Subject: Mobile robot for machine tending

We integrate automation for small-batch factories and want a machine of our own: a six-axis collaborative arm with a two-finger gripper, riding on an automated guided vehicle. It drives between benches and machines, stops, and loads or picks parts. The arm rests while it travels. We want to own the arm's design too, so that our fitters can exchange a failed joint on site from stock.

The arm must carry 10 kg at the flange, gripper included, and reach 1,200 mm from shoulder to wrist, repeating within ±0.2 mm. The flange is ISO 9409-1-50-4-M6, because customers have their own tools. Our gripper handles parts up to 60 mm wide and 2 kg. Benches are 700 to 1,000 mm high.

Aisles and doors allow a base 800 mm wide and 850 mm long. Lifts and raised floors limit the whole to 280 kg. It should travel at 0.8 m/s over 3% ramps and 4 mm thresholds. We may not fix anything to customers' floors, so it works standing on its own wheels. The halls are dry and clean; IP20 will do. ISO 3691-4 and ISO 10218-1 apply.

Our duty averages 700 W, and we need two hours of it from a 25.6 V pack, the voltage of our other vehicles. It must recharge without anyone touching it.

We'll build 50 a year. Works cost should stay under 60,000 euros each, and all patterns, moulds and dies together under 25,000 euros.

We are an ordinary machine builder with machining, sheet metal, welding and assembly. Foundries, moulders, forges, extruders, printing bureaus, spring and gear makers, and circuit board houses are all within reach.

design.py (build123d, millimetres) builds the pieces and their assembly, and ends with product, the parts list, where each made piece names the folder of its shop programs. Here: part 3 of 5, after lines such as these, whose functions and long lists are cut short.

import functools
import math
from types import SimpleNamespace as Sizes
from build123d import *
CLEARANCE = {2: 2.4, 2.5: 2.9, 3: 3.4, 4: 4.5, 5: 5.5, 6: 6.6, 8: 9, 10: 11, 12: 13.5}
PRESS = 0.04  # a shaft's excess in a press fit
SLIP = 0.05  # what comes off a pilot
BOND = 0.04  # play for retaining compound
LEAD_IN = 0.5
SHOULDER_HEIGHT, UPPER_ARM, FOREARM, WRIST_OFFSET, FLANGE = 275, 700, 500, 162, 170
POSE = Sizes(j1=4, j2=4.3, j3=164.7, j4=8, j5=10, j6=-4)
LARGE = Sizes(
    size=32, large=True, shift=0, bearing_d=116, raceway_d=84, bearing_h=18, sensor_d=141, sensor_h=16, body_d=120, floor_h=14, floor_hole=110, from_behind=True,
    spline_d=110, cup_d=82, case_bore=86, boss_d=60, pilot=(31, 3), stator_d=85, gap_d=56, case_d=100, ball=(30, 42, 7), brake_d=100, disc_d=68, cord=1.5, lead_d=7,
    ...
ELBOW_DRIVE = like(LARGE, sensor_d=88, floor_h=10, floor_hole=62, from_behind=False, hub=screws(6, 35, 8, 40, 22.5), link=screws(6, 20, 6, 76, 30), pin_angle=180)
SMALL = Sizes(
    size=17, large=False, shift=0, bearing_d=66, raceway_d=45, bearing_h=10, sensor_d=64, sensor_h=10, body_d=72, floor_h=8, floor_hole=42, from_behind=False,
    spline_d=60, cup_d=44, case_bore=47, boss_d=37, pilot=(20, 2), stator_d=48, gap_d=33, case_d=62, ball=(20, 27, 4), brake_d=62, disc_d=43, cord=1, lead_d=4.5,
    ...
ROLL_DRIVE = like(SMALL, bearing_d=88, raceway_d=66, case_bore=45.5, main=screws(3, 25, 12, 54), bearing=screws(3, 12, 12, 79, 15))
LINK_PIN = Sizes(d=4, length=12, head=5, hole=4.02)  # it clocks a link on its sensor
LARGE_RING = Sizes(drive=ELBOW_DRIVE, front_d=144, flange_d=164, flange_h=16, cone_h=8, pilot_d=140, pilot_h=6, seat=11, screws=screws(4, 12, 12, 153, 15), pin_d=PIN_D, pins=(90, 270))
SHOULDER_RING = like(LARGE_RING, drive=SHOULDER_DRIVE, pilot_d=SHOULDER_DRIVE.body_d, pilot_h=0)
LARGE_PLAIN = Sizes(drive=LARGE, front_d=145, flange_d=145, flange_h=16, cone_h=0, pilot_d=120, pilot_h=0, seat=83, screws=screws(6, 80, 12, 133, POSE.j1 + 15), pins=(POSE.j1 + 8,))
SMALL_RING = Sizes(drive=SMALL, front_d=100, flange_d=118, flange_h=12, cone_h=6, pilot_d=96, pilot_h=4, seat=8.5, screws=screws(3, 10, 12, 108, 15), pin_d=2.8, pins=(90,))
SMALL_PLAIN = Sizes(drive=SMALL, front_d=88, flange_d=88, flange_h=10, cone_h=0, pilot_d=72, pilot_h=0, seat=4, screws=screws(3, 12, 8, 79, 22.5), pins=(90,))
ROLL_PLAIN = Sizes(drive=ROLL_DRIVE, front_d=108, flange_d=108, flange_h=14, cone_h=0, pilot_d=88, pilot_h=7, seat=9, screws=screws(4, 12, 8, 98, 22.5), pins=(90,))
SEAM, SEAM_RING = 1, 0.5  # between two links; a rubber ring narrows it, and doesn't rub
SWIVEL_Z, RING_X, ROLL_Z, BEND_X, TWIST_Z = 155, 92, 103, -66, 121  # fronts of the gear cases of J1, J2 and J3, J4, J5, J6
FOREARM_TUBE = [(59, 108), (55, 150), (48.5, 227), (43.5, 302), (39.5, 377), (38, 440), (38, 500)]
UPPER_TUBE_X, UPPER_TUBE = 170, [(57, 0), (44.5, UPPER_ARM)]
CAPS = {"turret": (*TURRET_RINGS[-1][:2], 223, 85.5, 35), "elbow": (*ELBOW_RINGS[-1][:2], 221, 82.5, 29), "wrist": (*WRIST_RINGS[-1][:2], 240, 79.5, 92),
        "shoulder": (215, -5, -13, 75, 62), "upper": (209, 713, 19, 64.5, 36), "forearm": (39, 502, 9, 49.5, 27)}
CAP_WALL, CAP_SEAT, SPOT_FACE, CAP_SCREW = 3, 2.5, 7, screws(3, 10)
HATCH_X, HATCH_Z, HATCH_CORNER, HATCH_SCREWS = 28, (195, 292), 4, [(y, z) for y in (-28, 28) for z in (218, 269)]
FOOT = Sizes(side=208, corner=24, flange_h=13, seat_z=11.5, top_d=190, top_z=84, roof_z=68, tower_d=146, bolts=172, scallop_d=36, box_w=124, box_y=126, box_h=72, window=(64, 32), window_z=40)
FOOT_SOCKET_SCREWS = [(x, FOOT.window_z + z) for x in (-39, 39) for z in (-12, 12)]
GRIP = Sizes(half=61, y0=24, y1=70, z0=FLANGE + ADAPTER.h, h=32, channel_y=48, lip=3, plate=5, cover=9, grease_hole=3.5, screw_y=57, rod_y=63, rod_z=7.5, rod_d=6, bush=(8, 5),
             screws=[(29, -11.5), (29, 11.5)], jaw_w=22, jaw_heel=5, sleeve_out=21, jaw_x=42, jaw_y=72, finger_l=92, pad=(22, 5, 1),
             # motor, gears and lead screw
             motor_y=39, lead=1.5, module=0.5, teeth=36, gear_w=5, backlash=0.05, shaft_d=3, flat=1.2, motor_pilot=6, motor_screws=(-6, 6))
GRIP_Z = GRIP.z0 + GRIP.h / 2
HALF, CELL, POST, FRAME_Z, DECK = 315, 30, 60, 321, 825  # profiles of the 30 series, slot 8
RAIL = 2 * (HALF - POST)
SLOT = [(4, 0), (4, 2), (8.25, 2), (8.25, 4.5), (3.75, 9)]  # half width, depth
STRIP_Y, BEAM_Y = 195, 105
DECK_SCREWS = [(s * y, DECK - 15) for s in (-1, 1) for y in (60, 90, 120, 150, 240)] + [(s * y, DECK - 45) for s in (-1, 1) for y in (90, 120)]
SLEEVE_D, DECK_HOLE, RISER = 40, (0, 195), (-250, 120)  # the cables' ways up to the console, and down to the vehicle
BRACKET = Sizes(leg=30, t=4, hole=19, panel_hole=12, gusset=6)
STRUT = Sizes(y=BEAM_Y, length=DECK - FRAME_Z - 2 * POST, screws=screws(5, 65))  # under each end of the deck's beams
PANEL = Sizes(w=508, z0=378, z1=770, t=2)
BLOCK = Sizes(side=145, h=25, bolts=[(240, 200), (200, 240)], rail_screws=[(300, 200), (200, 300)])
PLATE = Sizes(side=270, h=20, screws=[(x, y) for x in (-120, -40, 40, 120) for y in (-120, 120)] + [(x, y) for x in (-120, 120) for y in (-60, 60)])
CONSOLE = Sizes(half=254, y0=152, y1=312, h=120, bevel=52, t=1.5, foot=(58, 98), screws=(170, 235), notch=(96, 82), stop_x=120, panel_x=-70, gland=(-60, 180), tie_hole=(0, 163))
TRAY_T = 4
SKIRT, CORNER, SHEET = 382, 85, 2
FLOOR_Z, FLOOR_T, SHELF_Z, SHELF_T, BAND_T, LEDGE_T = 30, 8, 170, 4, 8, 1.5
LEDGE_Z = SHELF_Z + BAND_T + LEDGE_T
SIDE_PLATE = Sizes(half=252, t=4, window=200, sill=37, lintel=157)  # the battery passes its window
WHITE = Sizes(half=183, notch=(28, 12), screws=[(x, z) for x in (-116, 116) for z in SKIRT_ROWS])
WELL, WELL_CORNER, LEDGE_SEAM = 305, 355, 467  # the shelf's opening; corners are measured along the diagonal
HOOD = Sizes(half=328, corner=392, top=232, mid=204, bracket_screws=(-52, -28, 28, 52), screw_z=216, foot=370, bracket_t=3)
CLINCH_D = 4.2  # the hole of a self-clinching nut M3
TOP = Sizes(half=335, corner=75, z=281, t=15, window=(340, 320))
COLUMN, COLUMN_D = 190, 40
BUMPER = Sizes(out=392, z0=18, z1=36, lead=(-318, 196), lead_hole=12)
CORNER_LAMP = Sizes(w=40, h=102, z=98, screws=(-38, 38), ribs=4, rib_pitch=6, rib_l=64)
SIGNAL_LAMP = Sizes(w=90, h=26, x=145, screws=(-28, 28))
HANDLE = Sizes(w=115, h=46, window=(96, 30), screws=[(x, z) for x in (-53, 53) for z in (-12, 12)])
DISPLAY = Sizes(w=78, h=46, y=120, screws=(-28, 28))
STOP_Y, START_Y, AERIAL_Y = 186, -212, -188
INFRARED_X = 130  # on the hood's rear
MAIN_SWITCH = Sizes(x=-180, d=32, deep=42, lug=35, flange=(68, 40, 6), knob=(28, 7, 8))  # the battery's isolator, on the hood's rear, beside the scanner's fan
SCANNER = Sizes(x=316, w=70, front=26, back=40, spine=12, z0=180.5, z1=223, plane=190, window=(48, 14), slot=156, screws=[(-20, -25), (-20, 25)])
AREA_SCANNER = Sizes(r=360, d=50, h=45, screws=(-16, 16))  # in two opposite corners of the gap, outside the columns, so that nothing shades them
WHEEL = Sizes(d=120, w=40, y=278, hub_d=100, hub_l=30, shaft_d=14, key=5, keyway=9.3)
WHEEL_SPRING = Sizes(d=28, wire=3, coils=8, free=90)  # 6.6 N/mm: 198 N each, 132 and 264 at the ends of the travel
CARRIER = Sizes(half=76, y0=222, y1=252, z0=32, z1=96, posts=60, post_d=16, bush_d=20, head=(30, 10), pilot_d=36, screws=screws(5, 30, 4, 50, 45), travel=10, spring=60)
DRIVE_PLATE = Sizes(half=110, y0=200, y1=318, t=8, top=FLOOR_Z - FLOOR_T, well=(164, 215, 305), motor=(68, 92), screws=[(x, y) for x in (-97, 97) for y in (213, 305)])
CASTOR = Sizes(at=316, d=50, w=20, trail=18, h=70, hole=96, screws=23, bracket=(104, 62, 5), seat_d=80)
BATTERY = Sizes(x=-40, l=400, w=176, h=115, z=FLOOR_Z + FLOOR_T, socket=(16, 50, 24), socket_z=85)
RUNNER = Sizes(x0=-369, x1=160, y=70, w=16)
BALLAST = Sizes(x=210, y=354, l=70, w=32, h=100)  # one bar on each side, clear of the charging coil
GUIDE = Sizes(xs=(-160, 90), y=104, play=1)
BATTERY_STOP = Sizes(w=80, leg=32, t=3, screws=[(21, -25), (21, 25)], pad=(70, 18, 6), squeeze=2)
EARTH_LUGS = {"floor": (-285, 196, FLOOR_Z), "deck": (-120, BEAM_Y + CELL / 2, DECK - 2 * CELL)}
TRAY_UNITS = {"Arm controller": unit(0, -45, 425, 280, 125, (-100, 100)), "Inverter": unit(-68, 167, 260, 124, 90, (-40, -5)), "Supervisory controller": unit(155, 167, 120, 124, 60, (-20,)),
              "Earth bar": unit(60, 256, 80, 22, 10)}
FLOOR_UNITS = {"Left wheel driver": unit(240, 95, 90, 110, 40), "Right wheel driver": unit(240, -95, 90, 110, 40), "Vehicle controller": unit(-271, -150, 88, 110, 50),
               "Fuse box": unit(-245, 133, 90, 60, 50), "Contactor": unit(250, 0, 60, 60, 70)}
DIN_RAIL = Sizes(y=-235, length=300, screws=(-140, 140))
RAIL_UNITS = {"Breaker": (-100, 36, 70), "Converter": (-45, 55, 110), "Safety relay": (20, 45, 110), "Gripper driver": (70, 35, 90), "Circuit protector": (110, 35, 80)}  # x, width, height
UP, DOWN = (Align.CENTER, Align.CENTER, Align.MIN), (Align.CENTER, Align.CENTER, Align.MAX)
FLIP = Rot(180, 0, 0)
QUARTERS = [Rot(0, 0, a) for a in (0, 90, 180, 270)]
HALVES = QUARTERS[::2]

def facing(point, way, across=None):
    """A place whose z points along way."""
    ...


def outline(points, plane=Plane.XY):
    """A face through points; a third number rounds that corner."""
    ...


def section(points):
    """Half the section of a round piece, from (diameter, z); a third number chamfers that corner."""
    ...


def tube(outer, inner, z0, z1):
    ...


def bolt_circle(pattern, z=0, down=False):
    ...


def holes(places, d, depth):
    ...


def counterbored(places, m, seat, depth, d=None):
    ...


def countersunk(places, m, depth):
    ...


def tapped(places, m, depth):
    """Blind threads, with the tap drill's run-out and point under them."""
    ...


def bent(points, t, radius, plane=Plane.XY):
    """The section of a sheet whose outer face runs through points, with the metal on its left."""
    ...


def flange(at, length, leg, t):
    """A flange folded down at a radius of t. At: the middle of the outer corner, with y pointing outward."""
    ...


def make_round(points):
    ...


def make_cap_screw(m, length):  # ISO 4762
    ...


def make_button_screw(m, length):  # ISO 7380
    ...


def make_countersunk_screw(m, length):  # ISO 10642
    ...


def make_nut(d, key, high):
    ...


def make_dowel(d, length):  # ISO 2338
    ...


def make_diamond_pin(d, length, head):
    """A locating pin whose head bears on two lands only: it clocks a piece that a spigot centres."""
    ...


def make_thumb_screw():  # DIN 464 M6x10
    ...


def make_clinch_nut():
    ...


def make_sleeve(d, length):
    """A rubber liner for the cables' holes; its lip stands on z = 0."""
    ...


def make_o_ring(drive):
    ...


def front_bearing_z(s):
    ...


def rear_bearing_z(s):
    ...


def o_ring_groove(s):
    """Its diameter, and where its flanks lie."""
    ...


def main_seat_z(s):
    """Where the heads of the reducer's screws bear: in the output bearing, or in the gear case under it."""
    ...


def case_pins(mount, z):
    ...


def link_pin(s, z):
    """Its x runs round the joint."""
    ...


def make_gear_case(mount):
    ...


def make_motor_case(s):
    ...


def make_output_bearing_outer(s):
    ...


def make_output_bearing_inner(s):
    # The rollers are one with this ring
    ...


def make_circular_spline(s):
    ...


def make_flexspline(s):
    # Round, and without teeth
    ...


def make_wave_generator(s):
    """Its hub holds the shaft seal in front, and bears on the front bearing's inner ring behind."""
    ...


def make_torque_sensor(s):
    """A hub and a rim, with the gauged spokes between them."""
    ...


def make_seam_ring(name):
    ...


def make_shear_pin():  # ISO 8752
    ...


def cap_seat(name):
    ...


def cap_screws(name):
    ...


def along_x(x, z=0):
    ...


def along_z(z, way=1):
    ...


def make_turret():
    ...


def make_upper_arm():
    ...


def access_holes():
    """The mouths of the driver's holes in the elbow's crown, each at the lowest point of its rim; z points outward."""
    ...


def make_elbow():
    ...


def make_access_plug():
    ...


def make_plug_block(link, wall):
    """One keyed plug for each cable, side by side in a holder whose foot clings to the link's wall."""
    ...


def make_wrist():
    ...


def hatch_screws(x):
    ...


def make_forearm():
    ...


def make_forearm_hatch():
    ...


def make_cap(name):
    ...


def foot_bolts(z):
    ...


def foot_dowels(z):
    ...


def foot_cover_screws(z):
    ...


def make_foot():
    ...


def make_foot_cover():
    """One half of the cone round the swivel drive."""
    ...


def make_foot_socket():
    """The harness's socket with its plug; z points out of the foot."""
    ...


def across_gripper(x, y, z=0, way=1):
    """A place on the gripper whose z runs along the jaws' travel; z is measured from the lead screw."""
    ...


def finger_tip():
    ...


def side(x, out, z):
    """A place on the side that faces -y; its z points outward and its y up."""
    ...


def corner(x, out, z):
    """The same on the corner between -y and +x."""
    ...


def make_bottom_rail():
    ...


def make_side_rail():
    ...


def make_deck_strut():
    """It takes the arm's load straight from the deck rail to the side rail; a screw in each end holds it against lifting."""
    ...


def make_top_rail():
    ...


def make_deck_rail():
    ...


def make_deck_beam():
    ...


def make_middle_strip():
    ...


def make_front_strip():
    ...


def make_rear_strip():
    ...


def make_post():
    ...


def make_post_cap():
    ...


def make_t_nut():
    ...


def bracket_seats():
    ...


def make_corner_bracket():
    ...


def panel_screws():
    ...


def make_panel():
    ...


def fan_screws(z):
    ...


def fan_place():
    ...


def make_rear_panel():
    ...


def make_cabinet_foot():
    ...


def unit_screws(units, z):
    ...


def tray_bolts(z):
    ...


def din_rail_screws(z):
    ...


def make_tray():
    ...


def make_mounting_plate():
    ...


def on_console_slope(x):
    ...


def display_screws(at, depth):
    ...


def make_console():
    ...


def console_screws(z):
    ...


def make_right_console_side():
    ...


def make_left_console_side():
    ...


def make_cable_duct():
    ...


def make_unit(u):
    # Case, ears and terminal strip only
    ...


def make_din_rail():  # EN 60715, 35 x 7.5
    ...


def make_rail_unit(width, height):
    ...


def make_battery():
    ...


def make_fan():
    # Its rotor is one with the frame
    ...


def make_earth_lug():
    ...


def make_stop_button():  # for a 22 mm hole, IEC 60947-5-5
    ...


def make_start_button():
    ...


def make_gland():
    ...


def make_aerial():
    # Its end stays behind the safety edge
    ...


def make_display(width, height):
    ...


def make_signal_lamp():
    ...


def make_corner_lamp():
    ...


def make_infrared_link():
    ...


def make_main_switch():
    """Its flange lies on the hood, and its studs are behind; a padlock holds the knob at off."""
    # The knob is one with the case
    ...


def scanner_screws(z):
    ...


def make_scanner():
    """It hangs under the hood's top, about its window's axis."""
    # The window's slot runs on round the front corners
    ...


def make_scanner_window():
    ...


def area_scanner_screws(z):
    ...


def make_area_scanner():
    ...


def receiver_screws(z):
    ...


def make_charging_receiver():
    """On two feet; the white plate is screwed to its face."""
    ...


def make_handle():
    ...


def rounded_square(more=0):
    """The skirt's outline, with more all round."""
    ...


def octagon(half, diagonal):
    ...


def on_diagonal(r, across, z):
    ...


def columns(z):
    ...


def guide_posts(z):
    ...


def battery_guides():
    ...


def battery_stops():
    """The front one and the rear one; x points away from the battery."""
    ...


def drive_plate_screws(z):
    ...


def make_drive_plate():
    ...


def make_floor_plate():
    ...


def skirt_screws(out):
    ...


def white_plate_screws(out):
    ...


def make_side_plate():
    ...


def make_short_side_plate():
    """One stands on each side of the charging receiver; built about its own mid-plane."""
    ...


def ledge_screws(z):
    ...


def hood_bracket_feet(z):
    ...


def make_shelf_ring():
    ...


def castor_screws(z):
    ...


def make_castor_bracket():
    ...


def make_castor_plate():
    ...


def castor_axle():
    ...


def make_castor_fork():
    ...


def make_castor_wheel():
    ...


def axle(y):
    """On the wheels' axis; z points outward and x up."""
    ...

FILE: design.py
def make_wheel_carrier():
    c, deep = CARRIER, CARRIER.y1 - CARRIER.y0
    with BuildPart() as carrier:
        with Locations((0, c.y0, c.z0)):
            Box(2 * c.half, deep, c.z1 - c.z0, align=(Align.CENTER, Align.MIN, Align.MIN))
        holes([axle(c.y1)], c.pilot_d, deep)
        counterbored([axle(c.y1) * at for at in bolt_circle(c.screws)], c.screws.m, 8, deep)
        holes(guide_posts(c.z1), c.bush_d, c.z1 - c.z0)
    return carrier.part


def make_guide_bush():
    return make_round([(CARRIER.post_d, 0), (CARRIER.bush_d + PRESS, 0, 0.4), (CARRIER.bush_d + PRESS, 20, 0.4), (CARRIER.post_d, 20)])


def make_guide_post():
    c = CARRIER
    stop, seat, (head, high) = c.z1 + c.travel, c.z1 + c.spring, c.head
    with BuildPart() as post:
        revolve(section([(0, DRIVE_PLATE.top), (c.post_d - SLIP, DRIVE_PLATE.top, LEAD_IN), (c.post_d - SLIP, stop), (c.bush_d, stop), (c.bush_d, seat), (head, seat), (head, seat + high, 1), (0, seat + high)]), Axis.Z)
        tapped([Pos(0, 0, DRIVE_PLATE.top) * FLIP], 8, 14)
        holes([facing((0, head / 2, seat + high / 2), (0, 1, 0))], 5.5, 8)  # for a pin spanner
    return post.part


def make_wheel_spring():
    return make_round(tube(WHEEL_SPRING.d, WHEEL_SPRING.d - 2 * WHEEL_SPRING.wire, 0, CARRIER.spring))


def make_wheel_motor():
    c = CARRIER
    with BuildPart() as motor:
        revolve(section([(20.1, 3), (c.pilot_d - SLIP, 3, LEAD_IN), (c.pilot_d - SLIP, 0), (62, 0), (62, -52), (58, -52), (58, -126, 2), (0, -126), (0, -20), (20.1, -20)]), Axis.Z)
        holes(bolt_circle(c.screws), c.screws.m, 11)
    return motor.part


def key_slot(r0, r1, z0, z1, width=WHEEL.key):
    return Solid.make_box(r1 - r0, width, z1 - z0, Plane((r0, -width / 2, z0)))


def make_wheel_motor_shaft():
    """z = 0 at the hub's inner face."""
    start, d = CARRIER.y0 - 19.9 - (WHEEL.y - WHEEL.w / 2), WHEEL.shaft_d - 0.02
    with BuildPart() as shaft:
        revolve(section([(0, start), (20, start), (20, 0), (d, 0), (d, 29.5, LEAD_IN), (0, 29.5)]), Axis.Z)
        add(key_slot(4, 10, 3, 25), mode=Mode.SUBTRACT)
        holes([Pos(0, 0, 29.5)], 6, 16)
    return shaft.part


def make_wheel_key():  # DIN 6885, 5 x 5 x 22
    with BuildPart() as key:
        add(key_slot(4, 9, 3, 25))
    return key.part


def make_wheel_hub():
    w = WHEEL
    with BuildPart() as hub:
        revolve(section([(w.shaft_d, 0, LEAD_IN), (w.hub_d - BOND, 0, 1), (w.hub_d - BOND, w.w, 1), (w.hub_d - 14, w.w), (w.hub_d - 14, w.hub_l), (w.shaft_d, w.hub_l)]), Axis.Z)
        add(key_slot(0, w.keyway, 0, w.hub_l), mode=Mode.SUBTRACT)
    return hub.part


def make_tyre():
    return make_round([(WHEEL.hub_d, 0), (WHEEL.d, 0, 2), (WHEEL.d, WHEEL.w, 2), (WHEEL.hub_d, WHEEL.w)])


def make_battery_runner():
    with BuildPart() as runner:
        with BuildSketch(Plane.XY.offset(FLOOR_Z)), Locations(((RUNNER.x0 + RUNNER.x1) / 2, 0)):
            RectangleRounded(RUNNER.x1 - RUNNER.x0, RUNNER.w, 2)
        extrude(amount=BATTERY.z - FLOOR_Z)
    return runner.part


def make_ballast_bar():
    b = BALLAST
    with BuildPart() as bar:
        with Locations((b.x, -b.y, FLOOR_Z)):
            Box(b.l, b.w, b.h, align=UP)
    return bar.part


def make_battery_guide():
    y, top, foot = BATTERY.w / 2 + GUIDE.play + SHEET, BATTERY.z + BATTERY.h + GUIDE.play + SHEET, FLOOR_Z + SHEET
    with BuildPart() as guide:
        extrude(bent([(GUIDE.y + 14, foot), (y, foot), (y, top), (y - 30, top)], SHEET, SHEET, Plane.YZ), 15, both=True)
        holes([Pos(0, GUIDE.y, foot)], 7, SHEET)
    return guide.part


def make_battery_stop():
    b = BATTERY_STOP
    with BuildPart() as stop:
        extrude(bent([(0, b.leg), (0, 0), (b.leg, 0)], b.t, b.t, Plane.XZ), b.w / 2, both=True)
        holes([Pos(*hole, b.t) for hole in b.screws], 7, b.t)
    return stop.part


def make_battery_pad():
    wide, high, thick = BATTERY_STOP.pad
    with BuildPart() as pad, Locations((0, 0, BATTERY_STOP.leg - 2)):
        Box(thick, wide, high, align=(Align.MAX, Align.CENTER, Align.MAX))
    return pad.part


def make_column():
    with BuildPart() as column:
        revolve(section([(0, FLOOR_Z), (COLUMN_D, FLOOR_Z, 1), (COLUMN_D, TOP.z, 1), (0, TOP.z)]), Axis.Z)
        tapped([Pos(0, 0, TOP.z), Pos(0, 0, FLOOR_Z) * FLIP], 10, 25)
    return column.part


def make_light_band():
    with BuildPart() as band:
        with BuildSketch(Plane.XY.offset(SHELF_Z)):
            add(rounded_square(2))
            add(octagon(WELL + 10, WELL_CORNER), mode=Mode.SUBTRACT)
            with Locations((0.5, 0.5)):
                Rectangle(2 * SKIRT, 2 * SKIRT, align=Align.MIN, mode=Mode.INTERSECT)
        extrude(amount=BAND_T)
        holes(ledge_screws(SHELF_Z + BAND_T) + hood_bracket_feet(SHELF_Z + BAND_T), 6, BAND_T)
    return band.part


def make_light_strip():
    """It shines into the band's inner edge."""
    with BuildPart() as strip:
        Box(2, 170, BAND_T - 0.4, align=(Align.MAX, Align.CENTER, Align.CENTER))
    return strip.part


def make_ledge():
    with BuildPart() as ledge:
        with BuildSketch(Plane.XY.offset(LEDGE_Z)):
            add(rounded_square())
            add(octagon(SKIRT + 5, LEDGE_SEAM - 0.3), mode=Mode.INTERSECT)
            add(octagon(WELL + 10, WELL_CORNER), mode=Mode.SUBTRACT)
        extrude(amount=-LEDGE_T)
        holes([q * at for q in QUARTERS for at in ledge_screws(LEDGE_Z)[:2] + hood_bracket_feet(LEDGE_Z)], 5, LEDGE_T)
    return ledge.part


def make_ledge_corner():
    with BuildPart() as ledge:
        with BuildSketch(Plane.XY.offset(LEDGE_Z)):
            add(rounded_square())
            with Locations(on_diagonal(LEDGE_SEAM + 0.3, 0, 0)):
                Rectangle(60, 138, align=(Align.MIN, Align.CENTER), mode=Mode.INTERSECT)
        extrude(amount=-LEDGE_T)
        holes(ledge_screws(LEDGE_Z)[2:], 5, LEDGE_T)
    return ledge.part


def hood_screws(out):
    return [corner(x, out, HOOD.screw_z) for x in HOOD.bracket_screws]


def make_hood_bracket():
    out, t = HOOD.corner - SHEET, HOOD.bracket_t
    with BuildPart() as bracket:
        extrude(bent([(HOOD.foot - 12, LEDGE_Z), (out, LEDGE_Z), (out, HOOD.top - 6)], t, t, Plane(Rot(0, 0, 45) * Plane.XZ.location)), 60, both=True)
        holes(hood_bracket_feet(LEDGE_Z + t), 5, t)
        holes([QUARTERS[1] * at for at in hood_screws(out)], 3, t)
    return bracket.part


def on_hood(quarter, x):
    return QUARTERS[quarter] * side(x, HOOD.half, HOOD.mid)


def signal_lamps(x):
    return [on_hood(q, x) for q in (0, 2)]


def scanners(z):
    return [half * Pos(SCANNER.x, 0, z) for half in HALVES]


def area_scanners(z):
    return [half * on_diagonal(AREA_SCANNER.r, 0, z) for half in HALVES]


def fitting_screws(out):
    """Of the handles, so far outside the hood."""
    return [at * Pos(x, y, out) for at in signal_lamps(0) for x, y in HANDLE.screws]


def hood_fittings():
    """What is screwed on from inside."""
    return [*signal_lamps(-SIGNAL_LAMP.x), *signal_lamps(SIGNAL_LAMP.x), on_hood(1, DISPLAY.y), on_hood(3, INFRARED_X), on_hood(3, MAIN_SWITCH.x)]


def make_hood():
    h, t = HOOD, SHEET
    inset = 2 * t * math.tan(math.radians(22.5)) + 0.3
    long, short, leg = h.corner * math.sqrt(2) - h.half, h.half * math.sqrt(2) - h.corner, h.top - LEDGE_Z - 0.5
    fittings, s = hood_fittings(), SCANNER
    with BuildPart() as hood:
        extrude(Pos(0, 0, h.top) * octagon(h.half - 2 * t, h.corner - 2 * t), -t)
        for q in QUARTERS:
            flange(q * Pos(0, h.half, h.top), 2 * (long - inset), leg, t)
            flange(q * Rot(0, 0, 45) * Pos(0, h.corner, h.top), 2 * (short - inset), leg, t)
        with BuildSketch(*[Plane(at) for at in signal_lamps(0)]):
            RectangleRounded(*HANDLE.window, 4)
        extrude(amount=-t, mode=Mode.SUBTRACT)
        with BuildSketch(*[Plane(q * side(0, h.half, LEDGE_Z)) for q in QUARTERS[1::2]]):  # the scanner, and its fan of 155 degrees
            RectangleRounded(s.w + 2, 2 * (s.z1 + 0.5 - LEDGE_Z), 1)
            RectangleRounded(s.slot, 2 * (s.plane + s.window[1] / 2 - LEDGE_Z), 2)
        extrude(amount=-t, mode=Mode.SUBTRACT)
        holes(fitting_screws(0), CLINCH_D, t)
        holes(fittings, 10, t)
        holes([on_hood(3, MAIN_SWITCH.x)], MAIN_SWITCH.d + 1, t)
        holes([screw for at in fittings for screw in display_screws(at, t)], CLEARANCE[3], t)
        holes([q * at for q in QUARTERS for at in hood_screws(h.corner)], 4.3, t)
        for y, d in ((STOP_Y, 22.4), (START_Y, 12.4), (AERIAL_Y, 6.4)):
            holes([on_hood(1, y)], d, t)
        holes(columns(h.top), COLUMN_D + 3, t)
        holes([at * screw for at in scanners(h.top) for screw in scanner_screws(0)], CLEARANCE[4], t)
        holes(area_scanners(h.top), 10, t)
        holes([at * screw for at in area_scanners(h.top) for screw in area_scanner_screws(-t)], CLEARANCE[3], t)
        holes([Pos(*RISER, h.top)], SLEEVE_D + 2, t)
    return hood.part


def corner_lamp_place():
    return corner(0, (SKIRT - CORNER) * math.sqrt(2) + CORNER, CORNER_LAMP.z)


def make_corner_skirt():
    near, low, high = WHITE.half + 2, FLOOR_Z + 0.5, SHELF_Z - 0.5
    with BuildPart() as skirt:
        extrude(bent([(near, -SKIRT), (SKIRT, -SKIRT), (SKIRT, -near)], SHEET, CORNER - SHEET, Plane.XY.offset(low)), high - low, dir=(0, 0, 1))
        holes(skirt_screws(SKIRT)[2:] + [QUARTERS[1] * at for at in skirt_screws(SKIRT)[:2]], 5.5, SHEET)
        holes([corner_lamp_place() * Pos(0, y) for y in CORNER_LAMP.screws], 2, 2 * SHEET)
        holes([corner_lamp_place()], 8, 2 * SHEET)
    return skirt.part


def make_white_plate():
    with BuildPart() as plate:
        with BuildSketch(Plane(side(0, SKIRT, (FLOOR_Z + SHELF_Z) / 2))):
            RectangleRounded(2 * WHITE.half, SHELF_Z - FLOOR_Z - 1, 2)
            with Locations(*[(s * WHITE.half, (FLOOR_Z - SHELF_Z) / 2) for s in (-1, 1)]):  # for the safety edges' leads
                RectangleRounded(*[2 * v for v in WHITE.notch], 2, mode=Mode.SUBTRACT)
        extrude(amount=-SHEET)
        holes(white_plate_screws(SKIRT), 5.5, SHEET)
    return plate.part


def bumper_section(plane, start):
    b, end = BUMPER, start + BUMPER.out - SKIRT - 1
    return outline([(start, b.z0), (end, b.z0, 6), (end, b.z1, 6), (start, b.z1)], plane)


def make_side_bumper():
    with BuildPart() as bumper:
        extrude(bumper_section(Plane.YZ, SKIRT + 1), WHITE.half - 1, both=True)
    return bumper.part


def make_corner_bumper():
    """About the centre of the corner."""
    leg = SKIRT - CORNER - WHITE.half - 1
    with BuildPart() as bumper:
        revolve(bumper_section(Plane.XZ, CORNER + 1), Axis.Z, 90)
        extrude(bumper_section(Plane.XZ, CORNER + 1), leg, dir=(0, -1, 0))
        extrude(bumper_section(Plane.YZ, CORNER + 1), leg, dir=(-1, 0, 0))
    return bumper.part


def make_top_plate():
    top = TOP.z + TOP.t
    with BuildPart() as plate:
        with BuildSketch(Plane.XY.offset(TOP.z)):
            RectangleRounded(2 * TOP.half, 2 * TOP.half, TOP.corner)
            RectangleRounded(*TOP.window, 30, mode=Mode.SUBTRACT)
        extrude(amount=TOP.t)
        countersunk(columns(top), 10, TOP.t)
        holes(tray_bolts(top), 8, TOP.t)
        holes([Pos(*RISER, top)], SLEEVE_D + 2, TOP.t)
    return plate.part


# ================================================================ places
BASE = Pos(0, 0, DECK + PLATE.h)
TURRET = BASE * Pos(0, 0, SHOULDER_HEIGHT) * Rot(0, 0, POSE.j1)
UPPER = TURRET * Rot(POSE.j2, 0, 0)
ELBOW = UPPER * Pos(0, 0, UPPER_ARM) * Rot(POSE.j3, 0, 0)
FORE = ELBOW * Rot(0, 0, POSE.j4)
WRIST = FORE * Pos(-WRIST_OFFSET, 0, FOREARM) * Rot(POSE.j5, 0, 0)
HAND = WRIST * Rot(0, 0, POSE.j6)
LINKS = {"turret": TURRET * FLIP, "upper arm": UPPER, "elbow": ELBOW, "forearm": FORE, "wrist": WRIST}
CAP_LINKS = {"turret": "turret", "shoulder": "upper arm", "upper": "upper arm", "elbow": "elbow", "forearm": "forearm", "wrist": "wrist"}


def joint(name, mount, seam, ratio, case, case_at, output, output_at):
    """case: the body that holds the gear case; output: the body that is screwed to the torque sensor."""
    return Sizes(name=name, mount=mount, drive=mount.drive, seam=seam, ratio=ratio, body={"case": case, "output": output, "rotor": f"{name} rotor"},
                 at={"case": case_at, "output": output_at, "rotor": case_at})


JOINTS = [
    joint("swivel", LARGE_PLAIN, "swivel", 160, "vehicle", BASE * along_z(SWIVEL_Z), "turret", LINKS["turret"] * along_z(SHOULDER_HEIGHT - SWIVEL_Z, -1)),
    joint("shoulder", SHOULDER_RING, "large", 160, "turret", LINKS["turret"] * along_x(RING_X), "upper arm", UPPER * along_x(RING_X)),
    joint("elbow", LARGE_RING, "large", 120, "elbow", ELBOW * along_x(RING_X), "upper arm", UPPER * along_x(RING_X, UPPER_ARM)),
    joint("forearm roll", ROLL_PLAIN, "roll", 100, "forearm", FORE * along_z(ROLL_Z, -1), "elbow", ELBOW * along_z(ROLL_Z, -1)),
    joint("bend", SMALL_RING, "bend", 100, "wrist", WRIST * along_x(WRIST_OFFSET + BEND_X), "forearm", FORE * along_x(BEND_X, FOREARM)),
    joint("twist", SMALL_PLAIN, "flange", 100, "wrist", WRIST * along_z(TWIST_Z), "hand", HAND * along_z(TWIST_Z))]
J1, J2, J3, J4, J5, J6 = JOINTS
SIZE_32, SIZE_17 = (LARGE, ELBOW_DRIVE), (ROLL_DRIVE, SMALL)
SIDES = dict(zip(("left", "right"), HALVES))
CASTORS = {f"castor {k + 1}": Pos((q * Pos(CASTOR.at, CASTOR.at)).position) for k, q in enumerate(QUARTERS)}
CASTOR_SEATS = [q * Pos(CASTOR.at, CASTOR.at) * Rot(0, 0, -45) for q in QUARTERS]
JAWS = {"jaw": HAND * Pos(GRIP.jaw_x, 0), "second jaw": HAND * Pos(-GRIP.jaw_x, 0)}
JAW_BLOCKS = {"jaw": JAWS["jaw"], "second jaw": JAWS["second jaw"] * Pos(0, 0, 2 * GRIP_Z) * Rot(0, 180, 0)}
HUB = axle(WHEEL.y - WHEEL.w / 2)
GRIPPER_MOTOR = HAND * across_gripper(GRIP.half, GRIP.motor_y)
END_PLATES = [HAND * across_gripper(s * GRIP.half, 0, 0, s) for s in (1, -1)]
GEAR_COVER = END_PLATES[0] * Pos(0, 0, GRIP.plate)
HALF_TOOTH = Rot(0, 0, 180 / GRIP.teeth)
FOOT_SOCKET = BASE * facing((0, FOOT.box_y, FOOT.window_z), (0, 1, 0), (1, 0, 0))
LUGS = {"floor": Pos(*EARTH_LUGS["floor"]), "deck": Pos(*EARTH_LUGS["deck"]) * FLIP}
COOLING = QUARTERS[2] * fan_place()
GLAND = Pos(*CONSOLE.gland, DECK + CONSOLE.h)
COPIES, BOUGHT_SCREWS = [], {}


def spots(places, body="vehicle", station=None):
    return [(at, body, station) for at in places]


def copies(piece, shape, places):
    """Places a piece, and notes each copy's body, and the station at which it is fitted."""
    places = [p if isinstance(p, tuple) else (p, "vehicle", None) for p in places]
    COPIES.extend(Sizes(piece=piece.split(",")[0], name=f"{piece}-{k + 1}", at=at, body=body, station=station) for k, (at, body, station) in enumerate(places))
    return [at * shape for at, _, _ in places]


def fixings(piece, standard, m, length, places):
    BOUGHT_SCREWS[piece.split(",")[0]] = Sizes(name=piece, standard=f"{standard} M{m}x{length}", length=length, m=m)
    return copies(piece, {"ISO4762": make_cap_screw, "ISO7380": make_button_screw, "ISO10642": make_countersunk_screw}[standard](m, length), places)


def cap_fixings(piece, pattern, places):
    return fixings(piece, "ISO4762", pattern.m, pattern.length, places)


def in_joints(which, role, places=(Location(),)):
    """Places in every joint that has that drive, flange or seam, or one of them."""
    which = which if isinstance(which, tuple) else (which,)
    return [(j.at[role] * at, j.body[role], j.name) for j in JOINTS if any(w is j.drive or w is j.mount or w == j.seam for w in which) for at in places]


def in_motors(s, role, places=(Location(),)):
    """Places in every joint that has that drive's motor."""
    return [(j.at[role] * Pos(0, 0, j.drive.shift) * at, j.body[role], j.name) for j in JOINTS if j.drive.large == s.large for at in places]


def ball_seats(s, role):
    return [(at, body, (name, end)) for end, z in (("front", front_bearing_z(s)), ("rear", rear_bearing_z(s))) for at, body, name in in_motors(s, role, [Pos(0, 0, z)])]


def o_ring_seat(s):
    return [Pos(0, 0, sum(o_ring_groove(s)[1:]) / 2)]


def ring_screws(*mounts):
    return [spot for m in mounts for spot in in_joints(m, "case", bolt_circle(m.screws, -m.seat, down=m.drive.from_behind))]


def reducer_screws(*drives):
    return [spot for s in drives for spot in in_joints(s, "case", bolt_circle(s.main, main_seat_z(s)))]


def sensor_screws(*drives):
    return [spot for s in drives for spot in in_joints(s, "output", bolt_circle(s.hub, s.sensor_h - s.hub.m - 0.5))]


def link_screws(*drives):
    return [spot for s in drives for spot in in_joints(s, "output", bolt_circle(s.link, s.link.m + 1.5 if s.from_behind else s.sensor_h + s.floor_h, down=s.from_behind))]

def struts(z):
    return [Pos(x * (HALF - CELL / 2), y * STRUT.y, z) for x in (-1, 1) for y in (-1, 1)]


def cap_place(name, places=(Location(),)):
    return spots([LINKS[CAP_LINKS[name]] * cap_seat(name).location * at for at in places], CAP_LINKS[name], name)


def both_sides(places, body):
    return [(turn * at, f"{name} {body}" if body else "vehicle", name) for name, turn in SIDES.items() for at in places]


def all_round(places):
    return [(q * at, "vehicle", k) for k, q in enumerate(QUARTERS) for at in places]


def brackets():
    """The four corners of each side's opening, and the quarter turns and the side's number of each."""
    low, high, x = FRAME_Z + POST, DECK - POST, RAIL / 2
    return [(q * side(s * x, HALF, z) * Rot(0, 0, 90 * turn), turn, k) for k, q in enumerate(QUARTERS) for turn, (s, z) in enumerate(((-1, low), (1, low), (1, high), (-1, high)))]


def t_nut_places():
    nuts = [(at * seat, "vehicle", "post" if (n + turn) % 2 else "bottom" if turn < 2 else f"top {k}") for at, turn, k in brackets() for n, seat in enumerate(bracket_seats())]
    nuts += spots([q * Pos(x, y, FRAME_Z) * Rot(0, 0, 180 + 90 * (x > y)) * FLIP for q in QUARTERS for x, y in BLOCK.rail_screws], station="bottom")
    nuts += spots([Pos(x, y, DECK) for x, y in PLATE.screws] + [LUGS["deck"]], station="deck")
    return nuts + [(Pos(s * at.position.X, at.position.Y, DECK) * Rot(0, 0, 90), "vehicle", f"top {2 - s}") for s in (1, -1) for at in console_screws(DECK)]


def lying(y, z):
    return facing((0, y, z), (1, 0, 0), (0, 1, 0))


def on_jaw_heels(z):
    return [(at * across_gripper(GRIP.jaw_w / 2 + GRIP.jaw_heel, GRIP.rod_y, z), name, name) for name, at in JAW_BLOCKS.items()]


def finger_pads():
    (tip, low), (long, wide, t) = finger_tip(), GRIP.pad
    return [(at * facing((s * (GRIP.jaw_w / 2 - t), tip - long / 2, low - wide / 2), (s, 0, 0), (0, 1, 0)), name, name) for s, (name, at) in zip((-1, 1), JAWS.items())]


def stop_buttons():
    return [(on_hood(1, STOP_Y), SHEET, "hood"), (on_console_slope(CONSOLE.stop_x), CONSOLE.t, "console")]


def unit_place(name):
    u, z = (TRAY_UNITS[name], FRAME_Z + TRAY_T) if name in TRAY_UNITS else (FLOOR_UNITS[name], FLOOR_Z)
    return Pos(u.x, u.y, z)


def rail_place(name):
    return Pos(RAIL_UNITS[name][0], DIN_RAIL.y, FRAME_Z + TRAY_T)


if __name__ == "__main__":
    assembly = Compound(children=[
        *copies("Floor plate", make_floor_plate(), [Location()]),  # Floor plate
        *copies("Side plate", make_side_plate(), QUARTERS[1:]),  # Side plate
        *copies("Short side plate", make_short_side_plate(), [Pos(0, SIDE_PLATE.t / 2 + SHEET - SKIRT) * half for half in HALVES]),  # Short side plate
        *copies("Shelf ring", make_shelf_ring(), [Location()]),  # Shelf ring
        *copies("Castor bracket", make_castor_bracket(), CASTOR_SEATS),  # Castor bracket
        *copies("Battery runner", make_battery_runner(), [Pos(0, s * RUNNER.y) for s in (-1, 1)]),  # Battery runner
        *copies("Ballast bar", make_ballast_bar(), QUARTERS),  # Ballast bar
        *copies("Battery stop", make_battery_stop(), [(at, "vehicle", k) for k, at in enumerate(battery_stops())]),  # Battery stop
        *copies("Battery pad", make_battery_pad(), [(at, "vehicle", k) for k, at in enumerate(battery_stops())]),  # Battery pad
        *copies("Thumb screw", make_thumb_screw(), [(at * Pos(*hole, BATTERY_STOP.t), "vehicle", k) for k, at in enumerate(battery_stops()) for hole in BATTERY_STOP.screws]),  # Thumb screw
        *copies("Castor plate", make_castor_plate(), CASTORS.values()),  # Castor plate
        *copies("Castor fork", make_castor_fork(), [(at, name, None) for name, at in CASTORS.items()]),  # Castor fork
        *copies("Castor wheel", make_castor_wheel(), [(at * castor_axle(), f"{name} wheel", None) for name, at in CASTORS.items()]),  # Castor wheel
        *fixings("Castor screw, thread lock", "ISO7380", 5, 8, [at * hole * FLIP for at in CASTORS.values() for hole in castor_screws(CASTOR.h - 3)]),  # Castor screw, thread lock
        *copies("Wheel carrier", make_wheel_carrier(), both_sides([Location()], "carrier")),  # Wheel carrier
        *copies("Guide bush", make_guide_bush(), both_sides([at * FLIP for at in guide_posts(CARRIER.z0 + 20)] + guide_posts(CARRIER.z1 - 20), "carrier")),  # Guide bush
        *copies("Guide post", make_guide_post(), both_sides(guide_posts(0), None)),  # Guide post
        *copies("Wheel spring", make_wheel_spring(), both_sides(guide_posts(CARRIER.z1), None)),  # Wheel spring
        *copies("Drive plate", make_drive_plate(), both_sides([Location()], None)),  # Drive plate
        *fixings("Guide post screw, thread lock", "ISO10642", 8, 20, both_sides([at * FLIP for at in guide_posts(DRIVE_PLATE.top - DRIVE_PLATE.t)], None)),  # Guide post screw, thread lock
        *fixings("Drive plate screw, thread lock", "ISO10642", 6, 16, both_sides(drive_plate_screws(DRIVE_PLATE.top - DRIVE_PLATE.t), None)),  # Drive plate screw, thread lock
        *copies("Wheel motor", make_wheel_motor(), both_sides([axle(CARRIER.y0)], "carrier")),  # Wheel motor
        *copies("Wheel motor shaft", make_wheel_motor_shaft(), both_sides([HUB], "wheel")),  # Wheel motor shaft
        *cap_fixings("Wheel motor screw, thread lock", CARRIER.screws, both_sides([axle(CARRIER.y1) * at for at in bolt_circle(CARRIER.screws, -8)], "carrier")),  # Wheel motor screw, thread lock
        *copies("Wheel key", make_wheel_key(), both_sides([HUB], "wheel")),  # Wheel key
        *copies("Wheel hub", make_wheel_hub(), both_sides([HUB], "wheel")),  # Wheel hub
        *copies("Tyre", make_tyre(), both_sides([HUB], "wheel")),  # Tyre
        *copies("Hub washer", make_round(tube(22, 6.6, 0, 2)), both_sides([HUB * Pos(0, 0, WHEEL.hub_l)], "wheel")),  # Hub washer
        *fixings("Hub screw, thread lock", "ISO4762", 6, 16, both_sides([HUB * Pos(0, 0, WHEEL.hub_l + 2)], "wheel")),  # Hub screw, thread lock
        *copies("Battery", make_battery(), [Pos(BATTERY.x, 0, BATTERY.z)]),  # Battery
        *copies("Battery guide", make_battery_guide(), battery_guides()),  # Battery guide
        *fixings("Guide screw, thread lock", "ISO7380", 6, 10, [at * Pos(0, GUIDE.y, FLOOR_Z + SHEET) for at in battery_guides()]),  # Guide screw, thread lock
        *copies("Earth lug", make_earth_lug(), [(at, "vehicle", name) for name, at in LUGS.items()]),  # Earth lug
        *fixings("Earth screw, nylon lock patch", "ISO7380", 6, 8, [(at * Pos(0, 0, 1), "vehicle", name) for name, at in LUGS.items()]),  # Earth screw, nylon lock patch
        *copies("Floor grommet", make_sleeve(BUMPER.lead_hole, FLOOR_T), [Pos(*BUMPER.lead, FLOOR_Z)]),  # Floor grommet
        *copies("Wheel driver", make_unit(FLOOR_UNITS["Left wheel driver"]), [unit_place(f"{name} wheel driver") for name in ("Left", "Right")]),  # Wheel driver
        *copies("Vehicle controller", make_unit(FLOOR_UNITS["Vehicle controller"]), [unit_place("Vehicle controller")]),  # Vehicle controller
        *copies("Fuse box", make_unit(FLOOR_UNITS["Fuse box"]), [unit_place("Fuse box")]),  # Fuse box
        *copies("Contactor", make_unit(FLOOR_UNITS["Contactor"]), [unit_place("Contactor")]),  # Contactor
        *copies("Charging receiver", make_charging_receiver(), [Location()]),  # Charging receiver
        *fixings("Receiver screw, nylon lock patch", "ISO7380", 4, 16, receiver_screws(FLOOR_Z - FLOOR_T)),  # Receiver screw, nylon lock patch
        *fixings("Floor unit screw, nylon lock patch", "ISO4762", 4, 10, unit_screws(FLOOR_UNITS, FLOOR_Z + 3)),  # Floor unit screw, nylon lock patch
        *copies("Column", make_column(), columns(0)),  # Column
        *fixings("Column screw, thread lock", "ISO10642", 10, 30, spots([at * FLIP for at in columns(FLOOR_Z - FLOOR_T)], station="floor") + spots(columns(TOP.z + TOP.t), station="top")),  # Column screw, thread lock
        *copies("Light band", make_light_band(), QUARTERS),  # Light band
        *copies("Light strip", make_light_strip(), [q * on_diagonal(WELL_CORNER, 0, SHELF_Z + BAND_T / 2) for q in QUARTERS]),  # Light strip
        *copies("Ledge", make_ledge(), [Location()]),  # Ledge
        *copies("Ledge corner", make_ledge_corner(), QUARTERS),  # Ledge corner
        *copies("Hood bracket", make_hood_bracket(), QUARTERS),  # Hood bracket
        *fixings("Ledge screw, nylon lock patch", "ISO7380", 4, 16, all_round(ledge_screws(LEDGE_Z))),  # Ledge screw, nylon lock patch
        *fixings("Hood bracket screw, nylon lock patch", "ISO7380", 4, 20, all_round(hood_bracket_feet(LEDGE_Z + HOOD.bracket_t))),  # Hood bracket screw, nylon lock patch
        *copies("Hood", make_hood(), [Location()]),  # Hood
        *fixings("Hood screw, thread lock", "ISO7380", 3, 6, all_round(hood_screws(HOOD.corner))),  # Hood screw, thread lock
        *copies("Clinch nut", make_clinch_nut(), [at * FLIP for at in fitting_screws(-SHEET)]),  # Clinch nut
        *copies("Handle", make_handle(), signal_lamps(0)),  # Handle
        *copies("Blue signal lamp", make_signal_lamp(), signal_lamps(-SIGNAL_LAMP.x)),  # Blue signal lamp
        *copies("Clear signal lamp", make_signal_lamp(), signal_lamps(SIGNAL_LAMP.x)),  # Clear signal lamp
        *copies("Display", make_display(DISPLAY.w, DISPLAY.h), [on_hood(1, DISPLAY.y)]),  # Display
        *copies("Infrared link", make_infrared_link(), [on_hood(3, INFRARED_X)]),  # Infrared link
        *copies("Main switch", make_main_switch(), [on_hood(3, MAIN_SWITCH.x)]),  # Main switch
        *fixings("Fitting screw, nylon lock patch", "ISO7380", 3, 8, fitting_screws(3)),  # Fitting screw, nylon lock patch
        *fixings("Inner fitting screw, nylon lock patch", "ISO7380", 3, 6, [(screw, "vehicle", "hood") for at in hood_fittings() for screw in display_screws(at, SHEET)]
                 + spots([at * screw for at in area_scanners(HOOD.top) for screw in area_scanner_screws(-SHEET)], station="hood")
                 + spots(display_screws(on_console_slope(CONSOLE.panel_x), CONSOLE.t), station="console")),  # Inner fitting screw, nylon lock patch
        *copies("Stop button", make_stop_button(), [(at, "vehicle", where) for at, _, where in stop_buttons()]),  # Stop button
        *copies("Stop button nut", make_nut(22, 26, 5), [(at * Pos(0, 0, -t) * FLIP, "vehicle", where) for at, t, where in stop_buttons()]),  # Stop button nut
        *copies("Start button", make_start_button(), [on_hood(1, START_Y)]),  # Start button
        *copies("Start button nut", make_nut(12, 14, 3), [on_hood(1, START_Y) * Pos(0, 0, -SHEET) * FLIP]),  # Start button nut
        *copies("Aerial", make_aerial(), [on_hood(1, AERIAL_Y)]),  # Aerial
        *copies("Aerial nut", make_nut(6, 8, 2), [on_hood(1, AERIAL_Y) * Pos(0, 0, -SHEET) * FLIP]),  # Aerial nut
        *copies("Laser scanner", make_scanner(), scanners(0)),  # Laser scanner
        *copies("Scanner window", make_scanner_window(), scanners(0)),  # Scanner window
        *copies("Area scanner", make_area_scanner(), area_scanners(HOOD.top)),  # Area scanner
        *fixings("Scanner screw, nylon lock patch", "ISO7380", 4, 10, [at * screw for at in scanners(HOOD.top) for screw in scanner_screws(0)]),  # Scanner screw, nylon lock patch
        *copies("Corner skirt", make_corner_skirt(), QUARTERS),  # Corner skirt
        *copies("White plate", make_white_plate(), QUARTERS),  # White plate
        *fixings("Skirt screw, nylon lock patch", "ISO7380", 4, 6, all_round(skirt_screws(SKIRT) + white_plate_screws(SKIRT))),  # Skirt screw, nylon lock patch
        *copies("Corner lamp", make_corner_lamp(), all_round([corner_lamp_place()])),  # Corner lamp
        *fixings("Lamp screw, nylon lock patch", "ISO4762", 2, 8, all_round([corner_lamp_place() * Pos(0, y, 5) for y in CORNER_LAMP.screws])),  # Lamp screw, nylon lock patch
        *copies("Side bumper", make_side_bumper(), QUARTERS),  # Side bumper
        *copies("Corner bumper", make_corner_bumper(), [q * Pos(SKIRT - CORNER, SKIRT - CORNER) for q in QUARTERS]),  # Corner bumper
        *copies("Top plate", make_top_plate(), [Location()]),  # Top plate
        *copies("Cabinet foot", make_cabinet_foot(), QUARTERS),  # Cabinet foot
        *copies("Post", make_post(), [q * Pos(HALF - POST, HALF - POST, FRAME_Z) for q in QUARTERS]),  # Post
        *fixings("Post screw, thread lock", "ISO4762", 8, 30, [q * Pos(HALF - 45, HALF - 45, FRAME_Z - BLOCK.h + 10) * FLIP for q in QUARTERS]),  # Post screw, thread lock
        *copies("Post cap", make_post_cap(), [q * Pos(HALF - POST, HALF - POST, DECK) for q in QUARTERS]),  # Post cap
        *copies("Bottom rail", make_bottom_rail(), [q * lying(CELL / 2 - HALF, FRAME_Z + CELL) for q in HALVES]),  # Bottom rail
        *copies("Side rail", make_side_rail(), [q * lying(CELL / 2 - HALF, FRAME_Z + CELL) for q in QUARTERS[1::2]]),  # Side rail
        *copies("Deck strut", make_deck_strut(), struts((FRAME_Z + DECK) / 2)),  # Deck strut
        *cap_fixings("Strut screw, thread lock", STRUT.screws, spots([at * FLIP for at in struts(FRAME_Z + SLOT[-1][1])], station="bottom") + spots(struts(DECK - SLOT[-1][1]), station="top")),  # Strut screw, thread lock
        *fixings("Rail screw", "ISO4762", 6, 25, [q * Pos(x, y, FRAME_Z - BLOCK.h + 8) * FLIP for q in QUARTERS for x, y in BLOCK.rail_screws]),  # Rail screw
        *copies("Top rail", make_top_rail(), [(QUARTERS[k] * lying(CELL - HALF, DECK - CELL), "vehicle", f"top {k}") for k in (0, 2)]),  # Top rail
        *copies("Deck rail", make_deck_rail(), [(QUARTERS[(k + 2) % 4] * lying(HALF - CELL / 2, DECK - CELL), "vehicle", f"top {k}") for k in (1, 3)]),  # Deck rail
        *copies("Deck beam", make_deck_beam(), [lying(s * BEAM_Y, DECK - CELL) for s in (-1, 1)]),  # Deck beam
        *copies("Middle strip", make_middle_strip(), [lying(0, DECK - CELL / 2)]),  # Middle strip
        *copies("Front strip", make_front_strip(), [lying(-STRIP_Y, DECK - CELL / 2)]),  # Front strip
        *copies("Rear strip", make_rear_strip(), [lying(STRIP_Y, DECK - CELL / 2)]),  # Rear strip
        *fixings("Deck screw", "ISO4762", 5, 35, [q * side(y, HALF - SLOT[-1][1], z) for q in QUARTERS[1::2] for y, z in DECK_SCREWS]),  # Deck screw
        *copies("T-nut", make_t_nut(), t_nut_places()),  # T-nut
        *copies("Corner bracket", make_corner_bracket(), [at for at, _, _ in brackets()]),  # Corner bracket
        *fixings("Bracket screw, thread lock", "ISO4762", 6, 12, [at * seat * Pos(0, 0, BRACKET.t) for at, _, _ in brackets() for seat in bracket_seats()]),  # Bracket screw, thread lock
        *copies("Front panel", make_panel(), QUARTERS[:1]),  # Front panel
        *copies("Side panel", make_panel(), QUARTERS[1::2]),  # Side panel
        *copies("Rear panel", make_rear_panel(), QUARTERS[2:3]),  # Rear panel
        *copies("Fan", make_fan(), [COOLING]),  # Fan
        *fixings("Fan screw, nylon lock patch", "ISO7380", 4, 10, [COOLING * at for at in fan_screws(PANEL.t)]),  # Fan screw, nylon lock patch
        *fixings("Panel screw, thread lock", "ISO7380", 5, 8, all_round(panel_screws())),  # Panel screw, thread lock
        *copies("Tray", make_tray(), [Location()]),  # Tray
        *copies("Riser sleeve", make_sleeve(SLEEVE_D, FRAME_Z + TRAY_T - HOOD.top + 5), [Pos(*RISER, FRAME_Z + TRAY_T)]),  # Riser sleeve
        *copies("Deck sleeve", make_sleeve(SLEEVE_D, CELL + 3), [Pos(*DECK_HOLE, DECK)]),  # Deck sleeve
        *fixings("Tray bolt, thread lock", "ISO4762", 8, 40, tray_bolts(FRAME_Z + TRAY_T)),  # Tray bolt, thread lock
        *copies("Arm controller", make_unit(TRAY_UNITS["Arm controller"]), [unit_place("Arm controller")]),  # Arm controller
        *copies("Inverter", make_unit(TRAY_UNITS["Inverter"]), [unit_place("Inverter")]),  # Inverter
        *copies("Supervisory controller", make_unit(TRAY_UNITS["Supervisory controller"]), [unit_place("Supervisory controller")]),  # Supervisory controller
        *copies("Earth bar", make_unit(TRAY_UNITS["Earth bar"]), [unit_place("Earth bar")]),  # Earth bar
        *copies("DIN rail", make_din_rail(), [Pos(0, DIN_RAIL.y, FRAME_Z + TRAY_T)]),  # DIN rail
        *copies("Breaker", make_rail_unit(*RAIL_UNITS["Breaker"][1:]), [rail_place("Breaker")]),  # Breaker
        *copies("Converter", make_rail_unit(*RAIL_UNITS["Converter"][1:]), [rail_place("Converter")]),  # Converter
        *copies("Safety relay", make_rail_unit(*RAIL_UNITS["Safety relay"][1:]), [rail_place("Safety relay")]),  # Safety relay
        *copies("Gripper driver", make_rail_unit(*RAIL_UNITS["Gripper driver"][1:]), [rail_place("Gripper driver")]),  # Gripper driver
        *copies("Circuit protector", make_rail_unit(*RAIL_UNITS["Circuit protector"][1:]), [rail_place("Circuit protector")]),  # Circuit protector
        *fixings("Tray screw, nylon lock patch", "ISO4762", 4, 8, unit_screws(TRAY_UNITS, FRAME_Z + TRAY_T + 3) + din_rail_screws(FRAME_Z + TRAY_T + 1)),  # Tray screw, nylon lock patch
        *copies("Mounting plate", make_mounting_plate(), [Pos(0, 0, DECK)]),  # Mounting plate
        *fixings("Plate screw, thread lock", "ISO4762", 6, 20, [Pos(x, y, DECK + PLATE.h - 6.5) for x, y in PLATE.screws]),  # Plate screw, thread lock
        *copies("Console", make_console(), [Location()]),  # Console
        *copies("Right console side", make_right_console_side(), [Location()]),  # Right console side
        *copies("Left console side", make_left_console_side(), [Location()]),  # Left console side
        *copies("Cable duct", make_cable_duct(), [Location()]),  # Cable duct
        *fixings("Console screw, thread lock", "ISO7380", 6, 10, [Pos(s * at.position.X, at.position.Y, DECK + CONSOLE.t) for s in (1, -1) for at in console_screws(DECK)]),  # Console screw, thread lock
        *copies("Touch panel", make_display(170, 60), [on_console_slope(CONSOLE.panel_x)]),  # Touch panel
        *copies("Cable gland", make_gland(), [GLAND]),  # Cable gland
        *copies("Gland nut", make_nut(16, 20, 4), [GLAND * Pos(0, 0, -CONSOLE.t) * FLIP]),  # Gland nut
        *copies("Foot", make_foot(), [BASE]),  # Foot
        *copies("Foot dowel", make_dowel(8, 20), [BASE * at for at in foot_dowels(-12)]),  # Foot dowel
        *copies("Foot washer", make_round(tube(24, 13, 0, 2.5)), [BASE * at for at in foot_bolts(FOOT.seat_z)]),  # Foot washer
        *fixings("Foot bolt", "ISO4762", 12, 30, [BASE * at for at in foot_bolts(FOOT.seat_z + 2.5)]),  # Foot bolt
        *copies("Foot socket", make_foot_socket(), [FOOT_SOCKET]),  # Foot socket
        *fixings("Socket screw, thread lock", "ISO7380", 4, 10, [FOOT_SOCKET * Pos(x, z - FOOT.window_z, 3) for x, z in FOOT_SOCKET_SCREWS]),  # Socket screw, thread lock
        *copies("Foot cover", make_foot_cover(), [BASE * half for half in HALVES]),  # Foot cover
        *copies("Turret", make_turret(), spots([LINKS["turret"]], "turret")),  # Turret
        *copies("Upper arm", make_upper_arm(), spots([LINKS["upper arm"]], "upper arm")),  # Upper arm
        *copies("Elbow", make_elbow(), spots([LINKS["elbow"]], "elbow")),  # Elbow
        *copies("Forearm", make_forearm(), spots([LINKS["forearm"]], "forearm")),  # Forearm
        *copies("Wrist", make_wrist(), spots([LINKS["wrist"]], "wrist")),  # Wrist
        *copies("Turret cap", make_cap("turret"), cap_place("turret")),  # Turret cap
        *copies("Shoulder cap", make_cap("shoulder"), cap_place("shoulder")),  # Shoulder cap
        *copies("Upper arm cap", make_cap("upper"), cap_place("upper")),  # Upper arm cap
        *copies("Elbow cap", make_cap("elbow"), cap_place("elbow")),  # Elbow cap
        *copies("Forearm cap", make_cap("forearm"), cap_place("forearm")),  # Forearm cap
        *copies("Wrist cap", make_cap("wrist"), cap_place("wrist")),  # Wrist cap
        *copies("Forearm hatch", make_forearm_hatch(), spots([FORE], "forearm")),  # Forearm hatch
        *copies("Access plug", make_access_plug(), spots([ELBOW * at for at in access_holes()], "elbow")),  # Access plug
        *copies("Upper arm plug block", make_plug_block("upper arm", UPPER_TUBE), spots([UPPER * Pos(UPPER_TUBE_X, 0)], "upper arm")),  # Upper arm plug block
        *copies("Forearm plug block", make_plug_block("forearm", FOREARM_TUBE), spots([FORE], "forearm")),  # Forearm plug block
        *cap_fixings("Cover screw, nylon lock patch", CAP_SCREW, [spot for name in CAPS for spot in cap_place(name, [Pos(0, 0, CAP_SEAT) * at for at in cap_screws(name)])]
                     + spots([FORE * at for at in hatch_screws(HATCH_X + CAP_SEAT)], "forearm") + [BASE * half * at for half in HALVES for at in foot_cover_screws(FOOT.top_z + CAP_SEAT)]),  # Cover screw, nylon lock patch
        *copies("Swivel gear case", make_gear_case(LARGE_PLAIN), in_joints(LARGE_PLAIN, "case")),  # Swivel gear case
        *cap_fixings("Swivel gear case screw, thread lock", LARGE_PLAIN.screws, ring_screws(LARGE_PLAIN)),  # Swivel gear case screw, thread lock
        *copies("Shoulder gear case", make_gear_case(SHOULDER_RING), in_joints(SHOULDER_RING, "case")),  # Shoulder gear case
        *copies("Large ring gear case", make_gear_case(LARGE_RING), in_joints(LARGE_RING, "case")),  # Large ring gear case
        *cap_fixings("Large ring gear case screw, thread lock", LARGE_RING.screws, ring_screws(SHOULDER_RING, LARGE_RING)),  # Large ring gear case screw, thread lock
        *copies("Roll gear case", make_gear_case(ROLL_PLAIN), in_joints(ROLL_PLAIN, "case")),  # Roll gear case
        *cap_fixings("Roll gear case screw, thread lock", ROLL_PLAIN.screws, ring_screws(ROLL_PLAIN)),  # Roll gear case screw, thread lock
        *copies("Small ring gear case", make_gear_case(SMALL_RING), in_joints(SMALL_RING, "case")),  # Small ring gear case
        *cap_fixings("Small ring gear case screw, thread lock", SMALL_RING.screws, ring_screws(SMALL_RING)),  # Small ring gear case screw, thread lock
        *copies("Small gear case", make_gear_case(SMALL_PLAIN), in_joints(SMALL_PLAIN, "case")),  # Small gear case
        *cap_fixings("Small gear case screw, thread lock", SMALL_PLAIN.screws, ring_screws(SMALL_PLAIN)),  # Small gear case screw, thread lock
        *copies("Shear pin", make_shear_pin(), [spot for j in JOINTS for spot in in_joints(j.mount, "case", case_pins(j.mount, -j.mount.flange_h))]),  # Shear pin
        *copies("Link pin", make_diamond_pin(LINK_PIN.d, LINK_PIN.length, LINK_PIN.head), [(j.at["output"] * link_pin(j.drive, j.drive.sensor_h + LINK_PIN.head) * FLIP, j.body["output"], j.name) for j in JOINTS]),  # Link pin
        *copies("Swivel seam ring", make_seam_ring("swivel"), in_joints("swivel", "output", [Pos(0, 0, SEAM - SEAM_RING)])),  # Swivel seam ring
        *copies("Large seam ring", make_seam_ring("large"), in_joints("large", "case")),  # Large seam ring
        *copies("Roll seam ring", make_seam_ring("roll"), in_joints("roll", "case", [Pos(0, 0, -ROLL_PLAIN.flange_h)])),  # Roll seam ring
        *copies("Bend seam ring", make_seam_ring("bend"), in_joints("bend", "case")),  # Bend seam ring
        *copies("Flange seam ring", make_seam_ring("flange"), in_joints("flange", "case", [Pos(0, 0, -SMALL_PLAIN.flange_h)])),  # Flange seam ring
        *copies("Motor case 32", make_motor_case(LARGE), in_joints(SIZE_32, "case")),  # Motor case 32
        *copies("O-ring 32", make_o_ring(LARGE), in_joints(SIZE_32, "case", o_ring_seat(LARGE))),  # O-ring 32
        *copies("Wave generator 32", make_wave_generator(LARGE), in_joints(SIZE_32, "rotor")),  # Wave generator 32
        *copies("Circular spline 32", make_circular_spline(LARGE), in_joints(SIZE_32, "case")),  # Circular spline 32
        *copies("Flexspline 32", make_flexspline(LARGE), in_joints(LARGE, "output")),  # Flexspline 32
        *copies("Output bearing outer 32", make_output_bearing_outer(LARGE), in_joints(SIZE_32, "case")),  # Output bearing outer 32
        *copies("Output bearing inner 32", make_output_bearing_inner(LARGE), in_joints(LARGE, "output")),  # Output bearing inner 32
        *copies("Torque sensor 32", make_torque_sensor(LARGE), in_joints(LARGE, "output")),  # Torque sensor 32
